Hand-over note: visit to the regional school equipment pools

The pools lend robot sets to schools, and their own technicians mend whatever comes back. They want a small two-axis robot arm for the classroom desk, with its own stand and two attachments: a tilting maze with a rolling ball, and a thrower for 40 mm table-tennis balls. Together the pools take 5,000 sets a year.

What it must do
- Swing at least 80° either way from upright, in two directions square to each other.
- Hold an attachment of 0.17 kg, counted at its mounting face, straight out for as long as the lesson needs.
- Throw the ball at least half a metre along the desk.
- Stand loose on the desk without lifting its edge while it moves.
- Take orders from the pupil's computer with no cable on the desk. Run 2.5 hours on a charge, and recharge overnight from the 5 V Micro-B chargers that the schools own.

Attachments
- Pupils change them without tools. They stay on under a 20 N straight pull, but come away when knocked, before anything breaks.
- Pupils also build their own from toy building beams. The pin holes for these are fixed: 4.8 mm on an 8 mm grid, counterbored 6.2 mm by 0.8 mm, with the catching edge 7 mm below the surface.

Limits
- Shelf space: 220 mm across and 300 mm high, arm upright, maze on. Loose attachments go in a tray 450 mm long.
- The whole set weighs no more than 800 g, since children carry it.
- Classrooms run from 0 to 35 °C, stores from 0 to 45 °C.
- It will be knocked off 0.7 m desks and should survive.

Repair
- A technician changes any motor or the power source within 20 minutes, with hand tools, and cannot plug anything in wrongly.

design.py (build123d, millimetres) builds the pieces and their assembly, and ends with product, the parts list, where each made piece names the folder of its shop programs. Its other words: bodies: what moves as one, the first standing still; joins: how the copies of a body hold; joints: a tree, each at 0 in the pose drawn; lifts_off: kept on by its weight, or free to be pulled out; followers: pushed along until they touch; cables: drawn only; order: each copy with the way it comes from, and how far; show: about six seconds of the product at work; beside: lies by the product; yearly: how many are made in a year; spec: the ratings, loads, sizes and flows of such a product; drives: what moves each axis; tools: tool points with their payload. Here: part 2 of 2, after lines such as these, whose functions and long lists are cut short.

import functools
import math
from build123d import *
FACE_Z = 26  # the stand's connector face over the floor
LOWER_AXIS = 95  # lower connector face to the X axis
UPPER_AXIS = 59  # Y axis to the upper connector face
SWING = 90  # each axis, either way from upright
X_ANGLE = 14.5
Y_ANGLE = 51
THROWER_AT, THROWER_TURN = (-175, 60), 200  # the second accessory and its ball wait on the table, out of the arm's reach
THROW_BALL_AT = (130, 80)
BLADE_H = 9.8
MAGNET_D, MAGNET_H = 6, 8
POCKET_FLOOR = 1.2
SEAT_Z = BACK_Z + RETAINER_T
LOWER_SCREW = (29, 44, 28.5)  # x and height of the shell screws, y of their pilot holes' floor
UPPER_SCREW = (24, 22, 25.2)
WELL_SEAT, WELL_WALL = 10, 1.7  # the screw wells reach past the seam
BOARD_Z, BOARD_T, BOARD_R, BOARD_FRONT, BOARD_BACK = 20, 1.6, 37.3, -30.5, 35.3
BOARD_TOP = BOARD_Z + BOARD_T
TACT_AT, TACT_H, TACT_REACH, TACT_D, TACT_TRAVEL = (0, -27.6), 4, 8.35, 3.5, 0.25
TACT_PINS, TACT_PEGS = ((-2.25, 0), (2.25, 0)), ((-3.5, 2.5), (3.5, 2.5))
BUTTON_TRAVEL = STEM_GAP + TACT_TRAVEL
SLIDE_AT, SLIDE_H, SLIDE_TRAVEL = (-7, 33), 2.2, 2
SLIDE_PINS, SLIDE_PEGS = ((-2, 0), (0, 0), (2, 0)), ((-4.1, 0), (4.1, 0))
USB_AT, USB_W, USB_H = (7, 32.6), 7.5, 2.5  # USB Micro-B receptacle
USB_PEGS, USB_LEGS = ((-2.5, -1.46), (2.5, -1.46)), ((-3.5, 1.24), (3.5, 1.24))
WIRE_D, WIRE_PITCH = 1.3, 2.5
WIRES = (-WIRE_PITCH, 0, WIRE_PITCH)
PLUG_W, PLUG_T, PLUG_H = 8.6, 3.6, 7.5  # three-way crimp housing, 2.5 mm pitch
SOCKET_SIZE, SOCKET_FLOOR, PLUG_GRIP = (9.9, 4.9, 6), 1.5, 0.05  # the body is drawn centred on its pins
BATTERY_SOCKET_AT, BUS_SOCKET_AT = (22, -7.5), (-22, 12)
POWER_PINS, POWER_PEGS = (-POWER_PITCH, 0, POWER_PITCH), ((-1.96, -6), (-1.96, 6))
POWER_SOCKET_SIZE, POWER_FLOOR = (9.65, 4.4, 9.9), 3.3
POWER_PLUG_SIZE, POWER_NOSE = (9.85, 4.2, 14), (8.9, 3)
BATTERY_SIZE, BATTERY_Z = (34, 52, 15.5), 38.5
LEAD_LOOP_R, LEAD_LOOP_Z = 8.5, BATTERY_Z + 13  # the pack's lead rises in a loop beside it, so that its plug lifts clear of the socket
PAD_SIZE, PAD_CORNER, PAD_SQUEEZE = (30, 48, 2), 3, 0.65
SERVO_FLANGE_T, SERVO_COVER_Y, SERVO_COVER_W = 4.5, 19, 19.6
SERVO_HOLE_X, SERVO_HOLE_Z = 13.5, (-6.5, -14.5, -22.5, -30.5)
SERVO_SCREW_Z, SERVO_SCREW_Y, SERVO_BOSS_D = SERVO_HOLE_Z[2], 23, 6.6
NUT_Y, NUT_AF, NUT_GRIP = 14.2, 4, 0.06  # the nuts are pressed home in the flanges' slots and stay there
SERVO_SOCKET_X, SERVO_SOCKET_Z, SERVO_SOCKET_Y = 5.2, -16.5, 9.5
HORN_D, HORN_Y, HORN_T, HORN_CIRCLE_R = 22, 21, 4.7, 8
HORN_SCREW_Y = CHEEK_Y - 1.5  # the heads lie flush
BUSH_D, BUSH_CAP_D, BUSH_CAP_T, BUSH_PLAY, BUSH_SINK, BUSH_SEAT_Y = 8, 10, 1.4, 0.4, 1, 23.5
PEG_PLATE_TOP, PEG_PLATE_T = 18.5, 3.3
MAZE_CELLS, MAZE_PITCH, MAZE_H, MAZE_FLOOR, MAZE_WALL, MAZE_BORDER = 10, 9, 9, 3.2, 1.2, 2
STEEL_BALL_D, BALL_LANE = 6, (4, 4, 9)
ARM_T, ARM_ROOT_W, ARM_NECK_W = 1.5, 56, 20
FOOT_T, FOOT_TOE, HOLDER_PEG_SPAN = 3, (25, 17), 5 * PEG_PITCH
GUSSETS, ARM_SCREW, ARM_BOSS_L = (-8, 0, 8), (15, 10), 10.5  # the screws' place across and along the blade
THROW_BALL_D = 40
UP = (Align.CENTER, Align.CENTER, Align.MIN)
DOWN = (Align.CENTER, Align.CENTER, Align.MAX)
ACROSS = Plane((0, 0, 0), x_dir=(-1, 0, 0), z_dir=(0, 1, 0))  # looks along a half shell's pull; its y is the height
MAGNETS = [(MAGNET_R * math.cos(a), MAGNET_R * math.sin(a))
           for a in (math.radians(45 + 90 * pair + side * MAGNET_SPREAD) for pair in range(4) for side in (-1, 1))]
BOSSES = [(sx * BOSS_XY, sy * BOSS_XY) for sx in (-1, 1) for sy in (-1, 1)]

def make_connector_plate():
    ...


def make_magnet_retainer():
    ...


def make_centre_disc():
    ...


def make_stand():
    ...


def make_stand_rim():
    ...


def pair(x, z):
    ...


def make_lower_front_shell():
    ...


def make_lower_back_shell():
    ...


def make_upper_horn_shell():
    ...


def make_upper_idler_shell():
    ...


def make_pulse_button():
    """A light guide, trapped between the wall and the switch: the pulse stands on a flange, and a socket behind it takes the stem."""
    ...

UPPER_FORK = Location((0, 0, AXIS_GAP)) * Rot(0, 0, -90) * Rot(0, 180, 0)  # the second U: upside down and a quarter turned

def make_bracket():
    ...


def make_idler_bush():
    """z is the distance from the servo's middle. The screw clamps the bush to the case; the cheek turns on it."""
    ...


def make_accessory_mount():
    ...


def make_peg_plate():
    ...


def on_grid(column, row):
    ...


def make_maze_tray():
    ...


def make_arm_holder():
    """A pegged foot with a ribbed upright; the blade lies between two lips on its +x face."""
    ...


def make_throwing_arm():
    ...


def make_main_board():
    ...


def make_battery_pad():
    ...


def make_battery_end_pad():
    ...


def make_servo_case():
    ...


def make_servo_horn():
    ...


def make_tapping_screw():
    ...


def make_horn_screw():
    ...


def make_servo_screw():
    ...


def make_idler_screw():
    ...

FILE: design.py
def make_servo_nut():
    with BuildPart() as nut:
        with BuildSketch():
            RegularPolygon(NUT_AF / 2, 6, major_radius=False)
            Circle(1, mode=Mode.SUBTRACT)
        extrude(amount=1.6)
    return nut.part


def make_magnet():
    with BuildPart() as magnet:
        Cylinder(MAGNET_D / 2, MAGNET_H, align=UP)
        chamfer(magnet.edges().filter_by(GeomType.CIRCLE), 0.2)
    return magnet.part


def make_battery():
    with BuildPart() as battery:
        Box(*BATTERY_SIZE, align=UP)
        fillet(battery.edges(), 1.5)
    return battery.part


def legs(places, width, depth):
    with BuildPart() as part:
        with Locations(*[(x, y, 0.5) for x, y in places]):
            Box(width, depth, BOARD_T + 1.5, align=DOWN)
    return part.part


def make_tact_switch_body():
    with BuildPart() as body:
        with Locations((0, -0.85, 0)):
            Box(7.4, 3.5, TACT_H + 3.2, align=UP)
        with Locations(*[(x, y - 0.5, 0) for x, y in TACT_PEGS]):
            Box(0.4, 3.4, TACT_H + 1, align=UP)
        add(legs(TACT_PINS, 0.7, 0.3))
        add(legs(TACT_PEGS, 0.4, 1))
        with BuildSketch(Plane.XZ.offset(1.5 - TACT_TRAVEL)):
            with Locations((0, TACT_H)):
                Circle(TACT_D / 2 + 0.1)
        extrude(amount=2, mode=Mode.SUBTRACT)
    return body.part


def make_tact_switch_stem():
    with BuildPart() as stem:
        with BuildSketch(Plane.XZ.offset(1.5)):
            with Locations((0, TACT_H)):
                Circle(TACT_D / 2)
        extrude(amount=TACT_REACH - 1.5)
    return stem.part


def make_slide_switch_body():
    with BuildPart() as body:
        Box(8.6, 4.5, 2 * SLIDE_H, align=UP)
        with Locations((0, 2.25, SLIDE_H)):
            Box(2 + SLIDE_TRAVEL, 2, 1.7, mode=Mode.SUBTRACT)
        add(legs(SLIDE_PINS, 0.6, 0.4))
        add(legs(SLIDE_PEGS, 0.3, 1.1))
    return body.part


def make_slide_switch_lever():
    with BuildPart() as lever:  # at the end of its travel that is on
        with Locations((SLIDE_TRAVEL / 2, 1.3, SLIDE_H)):
            Box(2, 4.95, 1.5, align=(Align.CENTER, Align.MIN, Align.CENTER))
    return lever.part


def make_usb_socket():
    with BuildPart() as socket:
        Box(USB_W, 3.4, USB_H, align=(Align.CENTER, Align.MIN, Align.MIN))
        Box(USB_W, 1.9, USB_H, align=(Align.CENTER, Align.MAX, Align.MIN))
        with BuildSketch(Plane.XZ.offset(-3.4)):
            Polygon((-3.45, 2.25), (-3.45, 1.1), (-2.7, 0.35), (2.7, 0.35), (3.45, 1.1), (3.45, 2.25), align=None)
            with Locations((0, 1.6)):
                Rectangle(5, 0.6, mode=Mode.SUBTRACT)
        extrude(amount=3.5, mode=Mode.SUBTRACT)
        add(legs(USB_PEGS, 0.5, 0.3))
        add(legs(USB_LEGS, 0.3, 0.8))
    return socket.part


def make_lead_socket():
    with BuildPart() as socket:
        Box(*SOCKET_SIZE, align=UP)
        with Locations((0, 0, SOCKET_FLOOR)):
            Box(PLUG_W, PLUG_T - PLUG_GRIP, PLUG_H, align=UP, mode=Mode.SUBTRACT)
        add(legs([(x, 0) for x in WIRES], 0.55, 0.55))
    return socket.part


def make_lead_plug():
    with BuildPart() as plug:
        Box(PLUG_W, PLUG_T, PLUG_H, align=UP)
        chamfer(plug.edges().filter_by(Axis.Z).group_by(Axis.Y)[0], 0.7)  # its key
        with Locations(*[(x, 0, PLUG_H) for x in WIRES]):
            Cylinder(WIRE_D / 2 + 0.1, 4, mode=Mode.SUBTRACT)
    return plug.part


def make_battery_socket():
    """The latch's ramp lies toward -y."""
    with BuildPart() as socket:
        Box(*POWER_SOCKET_SIZE, align=UP)
        with Locations((0, 1.3, 0)):
            Box(12.65, 2.3, 3, align=UP)
        with Locations((0, -POWER_SOCKET_SIZE[1] / 2 - 0.6, 7)):
            Box(1.4, 1.4, 1.5, align=UP)
        with Locations((0, 0, POWER_FLOOR)):
            Box(POWER_NOSE[0], POWER_NOSE[1] - PLUG_GRIP, POWER_SOCKET_SIZE[2], align=UP, mode=Mode.SUBTRACT)
        add(legs([(x, 0) for x in POWER_PINS], 0.64, 0.64))
        add(legs([(y, -x) for x, y in POWER_PEGS], 0.7, 0.7))
    return socket.part


def make_battery_plug():
    (width, depth, height), nose_h = POWER_PLUG_SIZE, POWER_SOCKET_SIZE[2] - POWER_FLOOR
    with BuildPart() as plug:
        Box(*POWER_NOSE, nose_h, align=UP)
        chamfer(plug.edges().filter_by(Axis.Z).group_by(Axis.Y)[-1], 0.7)  # its key
        with Locations((0, 0, nose_h)):
            Box(width, depth, height - nose_h, align=UP)
        with Locations((0, -depth / 2, nose_h + 1)):
            Box(3.4, 4, 1.2, align=UP)
        with Locations((0, -depth / 2 - 2, 3)):
            Box(3.4, 1, height - 4, align=UP)
        with Locations(*[(x, 0, height) for x in POWER_PINS]):
            Cylinder(WIRE_D / 2 + 0.1, 4, mode=Mode.SUBTRACT)
    return plug.part


def make_steel_ball():
    with BuildPart() as ball:
        Sphere(STEEL_BALL_D / 2)
    return ball.part


def make_throwing_ball():
    with BuildPart() as ball:
        Sphere(THROW_BALL_D / 2)
    return ball.part


# ---------------------------------------------------------------- where everything stands

OVER = Rot(0, 180, 0)  # a connector turned to face its mate
HALF_TURN = Rot(0, 0, 180)
LOWER = Pos(0, 0, FACE_Z)
STAND = LOWER * OVER
X_SERVO = LOWER * Pos(0, 0, LOWER_AXIS)
BRACKET = X_SERVO * Rot(0, X_ANGLE, 0)
Y_HORN = BRACKET * UPPER_FORK
Y_SERVO = Y_HORN * Rot(0, Y_ANGLE, 0)
UPPER = Y_SERVO * Pos(0, 0, -UPPER_AXIS)
MOUNT = UPPER * OVER
MAZE = MOUNT * Pos(0, 0, PEG_PLATE_TOP) * Rot(0, 0, 90)
SPARE_MOUNT = Pos(*THROWER_AT, BLADE_H) * Rot(0, 0, THROWER_TURN)
HOLDER = SPARE_MOUNT * Pos(0, 0, PEG_PLATE_TOP)
ARM = HOLDER * Pos(0, 0, FOOT_T)
ON_BOARD = LOWER * Pos(0, 0, BOARD_TOP)
CONNECTORS = (STAND, LOWER, UPPER, MOUNT, SPARE_MOUNT)
BATTERY = LOWER * Pos(0, 0, BATTERY_Z)
BATTERY_SOCKET, BUS_SOCKET = (ON_BOARD * Pos(*at) * Rot(0, 0, 90) for at in (BATTERY_SOCKET_AT, BUS_SOCKET_AT))
BATTERY_PLUG = BATTERY_SOCKET * Pos(0, 0, POWER_FLOOR)
LEAD_LOOP = LOWER * Pos(*BATTERY_SOCKET_AT, LEAD_LOOP_Z) * Pos(0, LEAD_LOOP_R)
PLUGS = [BUS_SOCKET * Pos(0, 0, SOCKET_FLOOR),
         *[servo * Pos(side * SERVO_SOCKET_X, SERVO_SOCKET_Y, SERVO_SOCKET_Z) * ACROSS.location for servo, side in ((X_SERVO, -1), (X_SERVO, 1), (Y_SERVO, 1))]]
BALL_OFF_WALL = (STEEL_BALL_D + MAZE_WALL) / 2 + 0.08
BALL_RUN = (BALL_LANE[2] - BALL_LANE[1]) * MAZE_PITCH - 2 * BALL_OFF_WALL
STEEL_BALL = MAZE * Pos(*on_grid(BALL_LANE[2], BALL_LANE[0])) * Pos(-BALL_OFF_WALL, BALL_OFF_WALL, MAZE_FLOOR + STEEL_BALL_D / 2)


def at_servo_screws(y):
    """The four places of a servo's screws or nuts, those of the horn side first, z pointing outward."""
    return [side * Pos(x, y, z) * ACROSS.location for side in (HALF_TURN, Location()) for x, z in pair(SERVO_HOLE_X, SERVO_SCREW_Z)]


def point(place, *xyz):
    return [round(v, 3) for v in (place * Pos(*xyz)).position]


def way(place, *xyz):
    return [round(v, 5) for v in ((place * Pos(*xyz)).position - place.position).normalized()]


def copies(name, first, count=1):
    return [f"{name}-{first + k}" for k in range(count)]


if __name__ == "__main__":
    connector_plate, magnet_retainer, centre_disc, magnet = make_connector_plate(), make_magnet_retainer(), make_centre_disc(), make_magnet()
    accessory_mount, peg_plate, idler_bush, battery_pad = make_accessory_mount(), make_peg_plate(), make_idler_bush(), make_battery_pad()
    servo_case, servo_horn, servo_nut, end_pad, lead_plug = make_servo_case(), make_servo_horn(), make_servo_nut(), make_battery_end_pad(), make_lead_plug()
    tapping_screw, horn_screw, servo_screw, idler_screw = make_tapping_screw(), make_horn_screw(), make_servo_screw(), make_idler_screw()
    assembly = Compound(children=[
        STAND * make_stand(),  # Stand-1
        Location() * make_stand_rim(),  # Stand rim-1
        *[place * connector_plate for place in (LOWER, UPPER)],  # Connector plate
        *[place * magnet_retainer for place in (STAND, LOWER, UPPER)],  # Magnet retainer
        *[place * Pos(x, y, POCKET_FLOOR) * magnet for place in CONNECTORS for x, y in MAGNETS],  # Magnet
        *[place * Pos(0, 0, POCKET_FLOOR) * centre_disc for place in CONNECTORS],  # Centre disc
        *[place * Pos(x, y, SEAT_Z) * tapping_screw for place in CONNECTORS for x, y in BOSSES],  # Connector screw
        LOWER * HALF_TURN * make_lower_front_shell(),  # Lower front shell-1
        LOWER * make_lower_back_shell(),  # Lower back shell-1
        UPPER * HALF_TURN * make_upper_horn_shell(),  # Upper horn shell-1
        UPPER * make_upper_idler_shell(),  # Upper idler shell-1
        *[place * Pos(x, -WELL_SEAT, z) * ACROSS.location * tapping_screw for place, screw in ((LOWER, LOWER_SCREW), (UPPER, UPPER_SCREW)) for x, z in pair(*screw[:2])],  # Shell screw
        LOWER * Pos(0, 0, BOARD_Z) * make_main_board(),  # Main board-1
        LOWER * HALF_TURN * make_pulse_button(),  # Pulse button-1
        ON_BOARD * Pos(*TACT_AT) * make_tact_switch_body(),  # Tactile switch body-1
        ON_BOARD * Pos(*TACT_AT) * make_tact_switch_stem(),  # Tactile switch stem-1
        ON_BOARD * Pos(*SLIDE_AT) * make_slide_switch_body(),  # Power switch body-1
        ON_BOARD * Pos(*SLIDE_AT) * make_slide_switch_lever(),  # Power switch lever-1
        ON_BOARD * Pos(*USB_AT) * make_usb_socket(),  # USB socket-1
        BATTERY_SOCKET * make_battery_socket(),  # Battery socket-1
        BATTERY_PLUG * make_battery_plug(),  # Battery plug-1
        BUS_SOCKET * make_lead_socket(),  # Servo bus socket-1
        *[place * lead_plug for place in PLUGS],  # Lead plug
        BATTERY * make_battery(),  # Battery-1
        *[BATTERY * Pos(0, 0, z) * battery_pad for z in (-PAD_SIZE[2], BATTERY_SIZE[2])],  # Battery pad
        *[BATTERY * side * Pos(0, BATTERY_SIZE[1] / 2, BATTERY_SIZE[2] / 2) * ACROSS.location * end_pad for side in (HALF_TURN, Location())],  # Battery end pad
        *[place * servo_case for place in (X_SERVO, Y_SERVO)],  # Servo case
        *[place * servo_horn for place in (BRACKET, Y_HORN)],  # Servo horn
        *[place * spot * servo_screw for place in (X_SERVO, Y_SERVO) for spot in at_servo_screws(SERVO_SCREW_Y)],  # Servo screw
        *[place * spot * servo_nut for place in (X_SERVO, Y_SERVO) for spot in at_servo_screws(NUT_Y - 1.6)],  # Servo nut
        BRACKET * make_bracket(),  # Bracket-1
        *[place * HALF_TURN * ACROSS.location * Rot(0, 0, 90 * k) * Pos(HORN_CIRCLE_R, 0, HORN_SCREW_Y) * horn_screw for place in (BRACKET, Y_HORN) for k in range(4)],  # Horn screw
        *[place * ACROSS.location * idler_bush for place in (X_SERVO, Y_SERVO)],  # Idler bush
        *[place * ACROSS.location * Pos(0, 0, BUSH_SEAT_Y) * idler_screw for place in (X_SERVO, Y_SERVO)],  # Idler screw
        *[place * accessory_mount for place in (MOUNT, SPARE_MOUNT)],  # Accessory mount
        *[place * peg_plate for place in (MOUNT, SPARE_MOUNT)],  # Peg plate
        MAZE * make_maze_tray(),  # Maze tray-1
        STEEL_BALL * make_steel_ball(),  # Maze ball-1
        HOLDER * make_arm_holder(),  # Arm holder-1
        ARM * make_throwing_arm(),  # Throwing arm-1
        *[ARM * Plane.YZ.location * Pos(y, z, ARM_T / 2) * tapping_screw for y, z in pair(*ARM_SCREW)],  # Arm screw
        Pos(*THROW_BALL_AT, THROW_BALL_D / 2) * make_throwing_ball(),  # Throwing ball-1
    ])


def made(folder, material="ABS", finish="#ececec plastic"):
    return {"folder": folder, "material": material, "finish": finish}


def put(names, place, *xyz, travel=30):
    return {"put": names, "from": way(place, *xyz), "travel": travel}


def connector_pieces(k):
    """Magnets, disc and screws of the k-th connector."""
    return copies("Magnet", 8 * k + 1, 8), copies("Centre disc", k + 1), copies("Connector screw", 4 * k + 1, 4)


def connector_steps(k, body, cover, *first):
    magnets, disc, screws = connector_pieces(k)
    return [{"put": [body]}, *first, *[put(names, CONNECTORS[k], 0, 0, 1) for names in (magnets + disc, [cover], screws)]]


def servo_steps(k, place):
    nuts = copies("Servo nut", 4 * k + 1, 4)
    return [{"put": [f"Servo case-{k + 1}", f"Servo horn-{k + 1}"]}, put(nuts[0::3], place, 1, 0, 0), put(nuts[1:3], place, -1, 0, 0)]


def pivot_steps(k, place):
    return [put(copies("Horn screw", 4 * k + 1, 4), place, 0, -1, 0), put([f"Idler bush-{k + 1}"], place, 0, 1, 0), put([f"Idler screw-{k + 1}"], place, 0, 1, 0)]


def wire(*through):
    return {"d": WIRE_D, "finish": "black plastic", "through": list(through)}


def at_plug(body, k, pin, sense):
    return [body, point(PLUGS[k], pin, 0, PLUG_H - 1), way(PLUGS[k], 0, 0, sense)]


def via(place, xyz, heading, body="base"):
    return [body, point(place, *xyz), way(place, *heading)]


SERVO = "Dynamixel AX-12A serial-bus servo, 12 V 1.5 A, 1.5 N m stall, 254:1 gears, potentiometer"
TACT = "tactile switch 6 x 6, right angle, stem 8.35, 3.5 N"
SLIDE = "right-angle slide switch, 12 V 0.1 A (C&K OS102011MA1Q)"
# The servo's figures for 12 V, taken at the pack's 11.1 V. Rated is what it holds for good, a fifth of its stall torque.
# The controller ramps each axis at 3400 deg/s2 at most, half of what would lift the stand's rim with the maze on.
PACK_VOLTS = 11.1
SERVO_DRIVE = {"rated": round(0.3 * PACK_VOLTS / 12, 2), "peak": round(1.5 * PACK_VOLTS / 12, 2), "speed": round(354 * PACK_VOLTS / 12), "brake": False}

product = {
    "name": "Fable Joint modular educational robot arm",
    "yearly": 5000,
    "pieces": {
        "Stand": made("stand"),
        "Stand rim": made("stand_rim", "TPE", "#4dbdbb plastic"),
        "Connector plate": made("connector_plate"),
        "Magnet retainer": made("magnet_retainer"),
        "Centre disc": made("centre_disc", "steel DC01", "zinc steel"),
        "Lower front shell": made("lower_front_shell"),
        "Lower back shell": made("lower_back_shell"),
        "Upper horn shell": made("upper_horn_shell"),
        "Upper idler shell": made("upper_idler_shell"),
        "Pulse button": made("pulse_button", "PC", "white plastic"),
        "Main board": made("main_board", "FR4", "green plastic"),
        "Battery pad": made("battery_pad", "foam", "dark grey foam"),
        "Battery end pad": made("battery_end_pad", "foam", "dark grey foam"),
        "Bracket": made("bracket", "PC-ABS", "#dedede plastic"),
        "Idler bush": made("idler_bush", "acetal (POM)", "#c8c8c8 plastic"),
        "Accessory mount": made("accessory_mount"),
        "Peg plate": made("peg_plate"),
        "Maze tray": made("maze_tray", finish="white plastic"),
        "Arm holder": made("arm_holder"),
        "Throwing arm": made("throwing_arm", "PC"),
        "Servo case": {"bought": SERVO, "material": "PA6-GF30", "finish": "black plastic", "grams": 52,
                       "threads": [{"male": False, "d": 3, "pitch": 0.5, "from": [0, SERVO_COVER_Y - BUSH_SINK, 0], "to": [0, 11, 0]}]},
        "Servo horn": {"bought": SERVO, "material": "PA6-GF30", "finish": "black plastic", "grams": 3,
                       "threads": [{"male": False, "d": 2, "pitch": 0.4, "from": [x, -HORN_Y, z], "to": [x, HORN_T - HORN_Y, z]}
                                   for r in (-HORN_CIRCLE_R, HORN_CIRCLE_R) for x, z in ((r, 0), (0, r))]},
        "Battery": {"bought": "lithium polymer battery pack 3S 11.1 V 1 Ah (three high-rate 503450 cells), 5 A, 8 A peak, with protection, balancer and thermistor",
                    "material": "foil pouch, lithium polymer", "finish": "#2b5fa8 plastic", "grams": 60},
        "Tactile switch body": {"bought": TACT, "material": "PA6", "finish": "black plastic", "grams": 0.5},
        "Tactile switch stem": {"bought": TACT, "material": "acetal (POM)", "finish": "black plastic", "grams": 0.1},
        "Power switch body": {"bought": SLIDE, "material": "zinc steel", "finish": "zinc steel", "grams": 0.4},
        "Power switch lever": {"bought": SLIDE, "material": "acetal (POM)", "finish": "black plastic", "grams": 0.04},
        "USB socket": {"bought": "USB Micro-B socket, 5 V 1.8 A (Molex 105017)", "material": "stainless steel 304", "finish": "stainless steel", "grams": 0.3},
        "Battery socket": {"bought": "latching 3-pin board socket, 3 mm pitch, 5 A (Molex Micro-Fit 43650-0315)", "material": "PA6", "finish": "black plastic", "grams": 0.8},
        "Battery plug": {"bought": "latching 3-pin crimp plug, 3 mm pitch, 5 A (Molex Micro-Fit 43645-0300)", "material": "PA6", "finish": "black plastic", "grams": 0.7},
        "Servo bus socket": {"bought": "keyed 3-pin board socket, 2.5 mm pitch, 3 A (Molex 5267)", "material": "PA6", "finish": "#f0ead8 plastic", "grams": 0.4},
        "Lead plug": {"bought": "keyed 3-pin crimp plug, 2.5 mm pitch, 3 A (Molex 5264)", "material": "PA6", "finish": "#303030 plastic", "grams": 0.3},
        "Magnet": {"bought": "MAGNET 6x8"},
        "Connector screw": {"bought": "TAPPING 2.9x9.5"},
        "Shell screw": {"bought": "TAPPING 2.9x9.5"},
        "Arm screw": {"bought": "TAPPING 2.9x9.5"},
        # The servo, horn and idler screws carry a nylon locking patch
        "Servo screw": {"bought": "ISO7045 M2x12"},
        "Servo nut": {"bought": "ISO4032 M2"},
        "Horn screw": {"bought": "ISO7045 M2x6"},
        "Idler screw": {"bought": "ISO7045 M3x10"},
        "Maze ball": {"bought": "BALL 6"},
        "Throwing ball": {"bought": "table-tennis ball 40 mm", "material": "ABS", "finish": "white plastic", "grams": 2.7},
    },
    "bodies": {
        "base": ["Stand-1"],
        "bracket": ["Bracket-1", *copies("Servo horn", 1, 2), *copies("Horn screw", 1, 8)],
        "head": ["Upper horn shell-1", "Upper idler shell-1", *copies("Shell screw", 3, 2), "Connector plate-2", "Magnet retainer-3", *sum(connector_pieces(2), []),
                 "Servo case-2", *copies("Servo screw", 5, 4), *copies("Servo nut", 5, 4), "Idler bush-2", "Idler screw-2", "Lead plug-4",
                 "Accessory mount-1", "Peg plate-1", *sum(connector_pieces(3), []), "Maze tray-1"],
        "button": ["Pulse button-1"],
        "stem": ["Tactile switch stem-1"],
        "lever": ["Power switch lever-1"],
        "ball": ["Maze ball-1"],
    },
    "joins": [
        ["Stand rim-1", "Stand-1", "overmould"],
        # Eight magnets pull on eight through the two faces, and the blades take the torque; a hand parts them
        ["Connector plate-1", "Stand-1", "magnet"],
        ["Accessory mount-1", "Connector plate-2", "magnet"],
        *[[name, "Main board-1", "solder"] for name in ("Tactile switch body-1", "Power switch body-1", "USB socket-1", "Battery socket-1", "Servo bus socket-1")],
        *[[pad, "Battery-1", "glue"] for pad in copies("Battery pad", 1, 2) + copies("Battery end pad", 1, 2)],  # self-adhesive
        # The plugs are held by their contacts and the socket's friction lock, and pull out by hand
        *[[f"Lead plug-{k + 1}", socket, "press"] for k, socket in enumerate(("Servo bus socket-1", "Servo case-1", "Servo case-1", "Servo case-2"))],
        ["Battery plug-1", "Battery socket-1", "press"],
        *[[nut, f"Servo case-{k + 1}", "press"] for k in range(2) for nut in copies("Servo nut", 4 * k + 1, 4)],
        ["Maze tray-1", "Peg plate-1", "snap"],
        ["Arm holder-1", "Peg plate-2", "snap"],
    ],
    "joints": [
        {"name": "X", "type": "hinge", "on": "base", "moves": "bracket", "at": point(X_SERVO, 0, 0, 0), "axis": [0, 1, 0], "range": [-SWING - X_ANGLE, SWING - X_ANGLE]},
        {"name": "Y", "type": "hinge", "on": "bracket", "moves": "head", "at": point(Y_HORN, 0, 0, 0), "axis": way(Y_HORN, 0, 1, 0), "range": [-SWING - Y_ANGLE, SWING - Y_ANGLE]},
        *[{"name": body, "type": "slide", "on": "base", "moves": body, "at": point(ON_BOARD, *TACT_AT, TACT_H), "axis": [0, 1, 0], "range": [0, travel]}
          for body, travel in (("button", BUTTON_TRAVEL), ("stem", TACT_TRAVEL))],
        {"name": "power", "type": "slide", "on": "base", "moves": "lever", "at": point(ON_BOARD, *SLIDE_AT, SLIDE_H), "axis": [-1, 0, 0], "range": [0, SLIDE_TRAVEL]},
        {"name": "ball", "type": "slide", "on": "head", "moves": "ball", "at": point(STEEL_BALL, 0, 0, 0), "axis": way(MAZE, -1, 0, 0), "range": [0, BALL_RUN], "lifts_off": True},
    ],
    "followers": [{"joint": "stem", "between": ["Tactile switch stem-1", "Pulse button-1"], "toward": -1}],
    "drives": [
        {"joint": "X", "by": ["Servo case-1", "Servo horn-1"], **SERVO_DRIVE},
        {"joint": "Y", "by": ["Servo case-2", "Servo horn-2"], **SERVO_DRIVE},
    ],
    "tools": [{"on": "Connector plate-2", "at": point(UPPER, 0, 0, 0), "payload_kg": 0.17}],
    # Supply rails
    #   PACK    11.1 V (9.6 to 12.6), 5 A: the pack, by three 22 AWG wires (plus, minus, thermistor) and its own 5 A plug
    #   VSERVO  11.1 V, 3 A fuse, 3 A plugs: through a P-MOSFET that needs both the slide switch and the controller; either one cuts the drives.
    #           Both servos stalled on a full pack draw 12.6 V / (4 + 0.3 ohm of pack, fuse, MOSFET and shunt) = 2.9 A.
    #           The controller reads the shunt and cuts the rail after 0.5 s over 2 A.
    #           One servo stalled alone stays under that, so the controller also lets go of any axis that lags behind its ordered angle.
    #   VBAT    11.1 V, 0.5 A fuse of its own, so that a fault at the servos leaves the controller alive: the charger and the logic switch
    #   +3V3    40 mA: linear regulator for the radio controller, bus buffer and lights. It is cut off from VBAT unless the slide switch is on,
    #           the button is held (to show the charge) or USB is plugged in. The bus pull-up goes off with the servo rail.
    #   +5V     1 A: USB Micro-B, stepped up to 13.8 V for the 250 mA charger
    # Motors and sensors
    #   X servo: motor bridge, potentiometer, load and heat sensing in its case; three wires (ground, VSERVO, data) from the servo bus socket
    #   Y servo: the same; three wires chained from the X servo's second socket, in a loop outside the bracket
    #   Button, slide switch, servo current, battery level and charge state: controller inputs on the board. There is no brake, fan or emergency stop.
    "cables": [
        *[wire(via(LEAD_LOOP, (BATTERY_SIZE[0] / 2 - BATTERY_SOCKET_AT[0], LEAD_LOOP_R - pin, -5), (1, 0, 0)), via(LEAD_LOOP, (0, LEAD_LOOP_R - pin, 0), (0, 0, 1)),
               via(LEAD_LOOP, (0, 0, LEAD_LOOP_R - pin), (0, -1, 0)), via(LEAD_LOOP, (0, pin - LEAD_LOOP_R, 0), (0, 0, -1)),
               via(BATTERY_PLUG, (pin, 0, POWER_PLUG_SIZE[2] - 1), (0, 0, -1))) for pin in POWER_PINS],
        *[wire(at_plug("base", 0, -pin, 1), via(LOWER, (BUS_SOCKET_AT[0], BUS_SOCKET_AT[1] - pin, 49), (0, 0, 1)),
               via(LOWER, (-14, 21 - pin, 59.8), (1, 0.5, 0.5)), via(X_SERVO, (pin - SERVO_SOCKET_X, 20.7, SERVO_SOCKET_Z - 5), (0, 0, 1)), at_plug("base", 1, -pin, -1)) for pin in WIRES],
        *[wire(at_plug("base", 2, -pin, 1), via(X_SERVO, (7 + pin, 28, -14.5), (0.4, 1, 0.4)), via(X_SERVO, (19 + pin / 2, 35 - pin, 1 - pin), (0.7, 0, 0.7)),
               via(BRACKET, (37 + pin, 11 + pin, 38), (0.1, -0.7, 0.7), "bracket"), via(Y_SERVO, (SERVO_SOCKET_X + pin, 29, SERVO_SOCKET_Z + 1), (0, -1, -0.2), "head"),
               at_plug("head", 3, -pin, -1)) for pin in WIRES],
    ],
    "order": [
        # The rim is moulded onto the bare stand, not pushed on; wires are crimped to their plugs beforehand
        *connector_steps(0, "Stand-1", "Magnet retainer-1", put(["Stand rim-1"], LOWER, 0, 0, -1)),
        {"group": "lower connector", "steps": connector_steps(1, "Connector plate-1", "Magnet retainer-2")},
        {"group": "upper connector", "steps": connector_steps(2, "Connector plate-2", "Magnet retainer-3")},
        {"group": "board", "steps": [
            {"put": ["Main board-1"]},
            put(["Tactile switch body-1", "Tactile switch stem-1"], LOWER, 0, 0, 1),
            put(["Power switch body-1", "Power switch lever-1"], LOWER, 0, 0, 1),
            put(["USB socket-1", "Battery socket-1", "Servo bus socket-1"], LOWER, 0, 0, 1)]},
        {"group": "battery", "steps": [{"put": ["Battery-1"]}, put(["Battery pad-1"], LOWER, 0, 0, -1), put(["Battery pad-2"], LOWER, 0, 0, 1),
                                       put(["Battery end pad-1"], LOWER, 0, -1, 0), put(["Battery end pad-2"], LOWER, 0, 1, 0)]},
        {"group": "X servo", "steps": servo_steps(0, X_SERVO)},
        {"group": "Y servo", "steps": servo_steps(1, Y_SERVO)},
        {"group": "upper link", "steps": [
            {"put": ["Upper horn shell-1"]},
            put(["@upper connector"], UPPER, 0, 1, 0, travel=80),
            put(["@Y servo"], UPPER, 0, 1, 0, travel=60),
            put(copies("Servo screw", 5, 2), UPPER, 0, -1, 0),
            put(["Lead plug-4"], UPPER, 0, 1, 0),
            put(["Upper idler shell-1"], UPPER, 0, 1, 0, travel=60),
            put(copies("Shell screw", 3, 2) + copies("Servo screw", 7, 2), UPPER, 0, 1, 0, travel=60)]},
        {"group": "module", "steps": [
            {"put": ["Lower front shell-1"]},
            put(["Pulse button-1"], LOWER, 0, 1, 0, travel=60),
            *[put([group], LOWER, 0, 1, 0, travel=90) for group in ("@lower connector", "@board", "@battery", "@X servo")],
            put(copies("Servo screw", 1, 2), LOWER, 0, -1, 0),
            put(["Bracket-1"], BRACKET, 0, 0, 1, travel=50),
            *pivot_steps(0, BRACKET),
            put(["@upper link"], BRACKET, 0, 0, 1, travel=70),
            *pivot_steps(1, Y_HORN),
            # Every plug goes in while the back is open, the battery's last; the shells' notches then close over the wires
            {"put": ["Lead plug-1"], "path": [[0, 0, 6], [0, 60, 0]]},
            put(copies("Lead plug", 2, 2), LOWER, 0, 1, 0),
            {"put": ["Battery plug-1"], "path": [[0, 0, 8], [0, 60, 0]]},
            put(["Lower back shell-1"], LOWER, 0, 1, 0, travel=60),
            put(copies("Shell screw", 1, 2) + copies("Servo screw", 3, 2), LOWER, 0, 1, 0, travel=65)]},
        put(["@module"], LOWER, 0, 0, 1),
        {"group": "maze", "steps": [*connector_steps(3, "Accessory mount-1", "Peg plate-1"), put(["Maze tray-1"], MOUNT, 0, 0, 1)]},
        put(["@maze"], MOUNT, 0, 0, 1),
        put(["Maze ball-1"], MOUNT, 0, 0, 1),
        {"group": "arm", "steps": [{"put": ["Arm holder-1"]}, put(["Throwing arm-1"], ARM, 1, 0, 0, travel=90), put(copies("Arm screw", 1, 2), ARM, 1, 0, 0)]},
        {"group": "thrower", "steps": [*connector_steps(4, "Accessory mount-2", "Peg plate-2"), put(["@arm"], SPARE_MOUNT, 0, 0, 1)]},
        put(["@thrower"], SPARE_MOUNT, 0, 0, 1),
        put(["Throwing ball-1"], SPARE_MOUNT, 0, 0, 1),
    ],
    "beside": ["Accessory mount-2", "Throwing ball-1"],
    "show": [
        {"move": {"button": BUTTON_TRAVEL}, "light": True, "seconds": 0.3},
        {"move": {"button": 0, "X": -50, "Y": -25, "ball": BALL_RUN}, "seconds": 1.5},
        {"move": {"X": 42, "Y": -38, "ball": 0}, "seconds": 1.7},
        {"move": {"X": -X_ANGLE, "Y": -85}, "seconds": 1.2},
        {"move": {"X": 0, "Y": 0}, "seconds": 1.3},
    ],
    "spec": {"grams": 715, "volts": PACK_VOLTS, "watts": 4.4, "run_hours": 2.5, "celsius": [0, 45]},
}
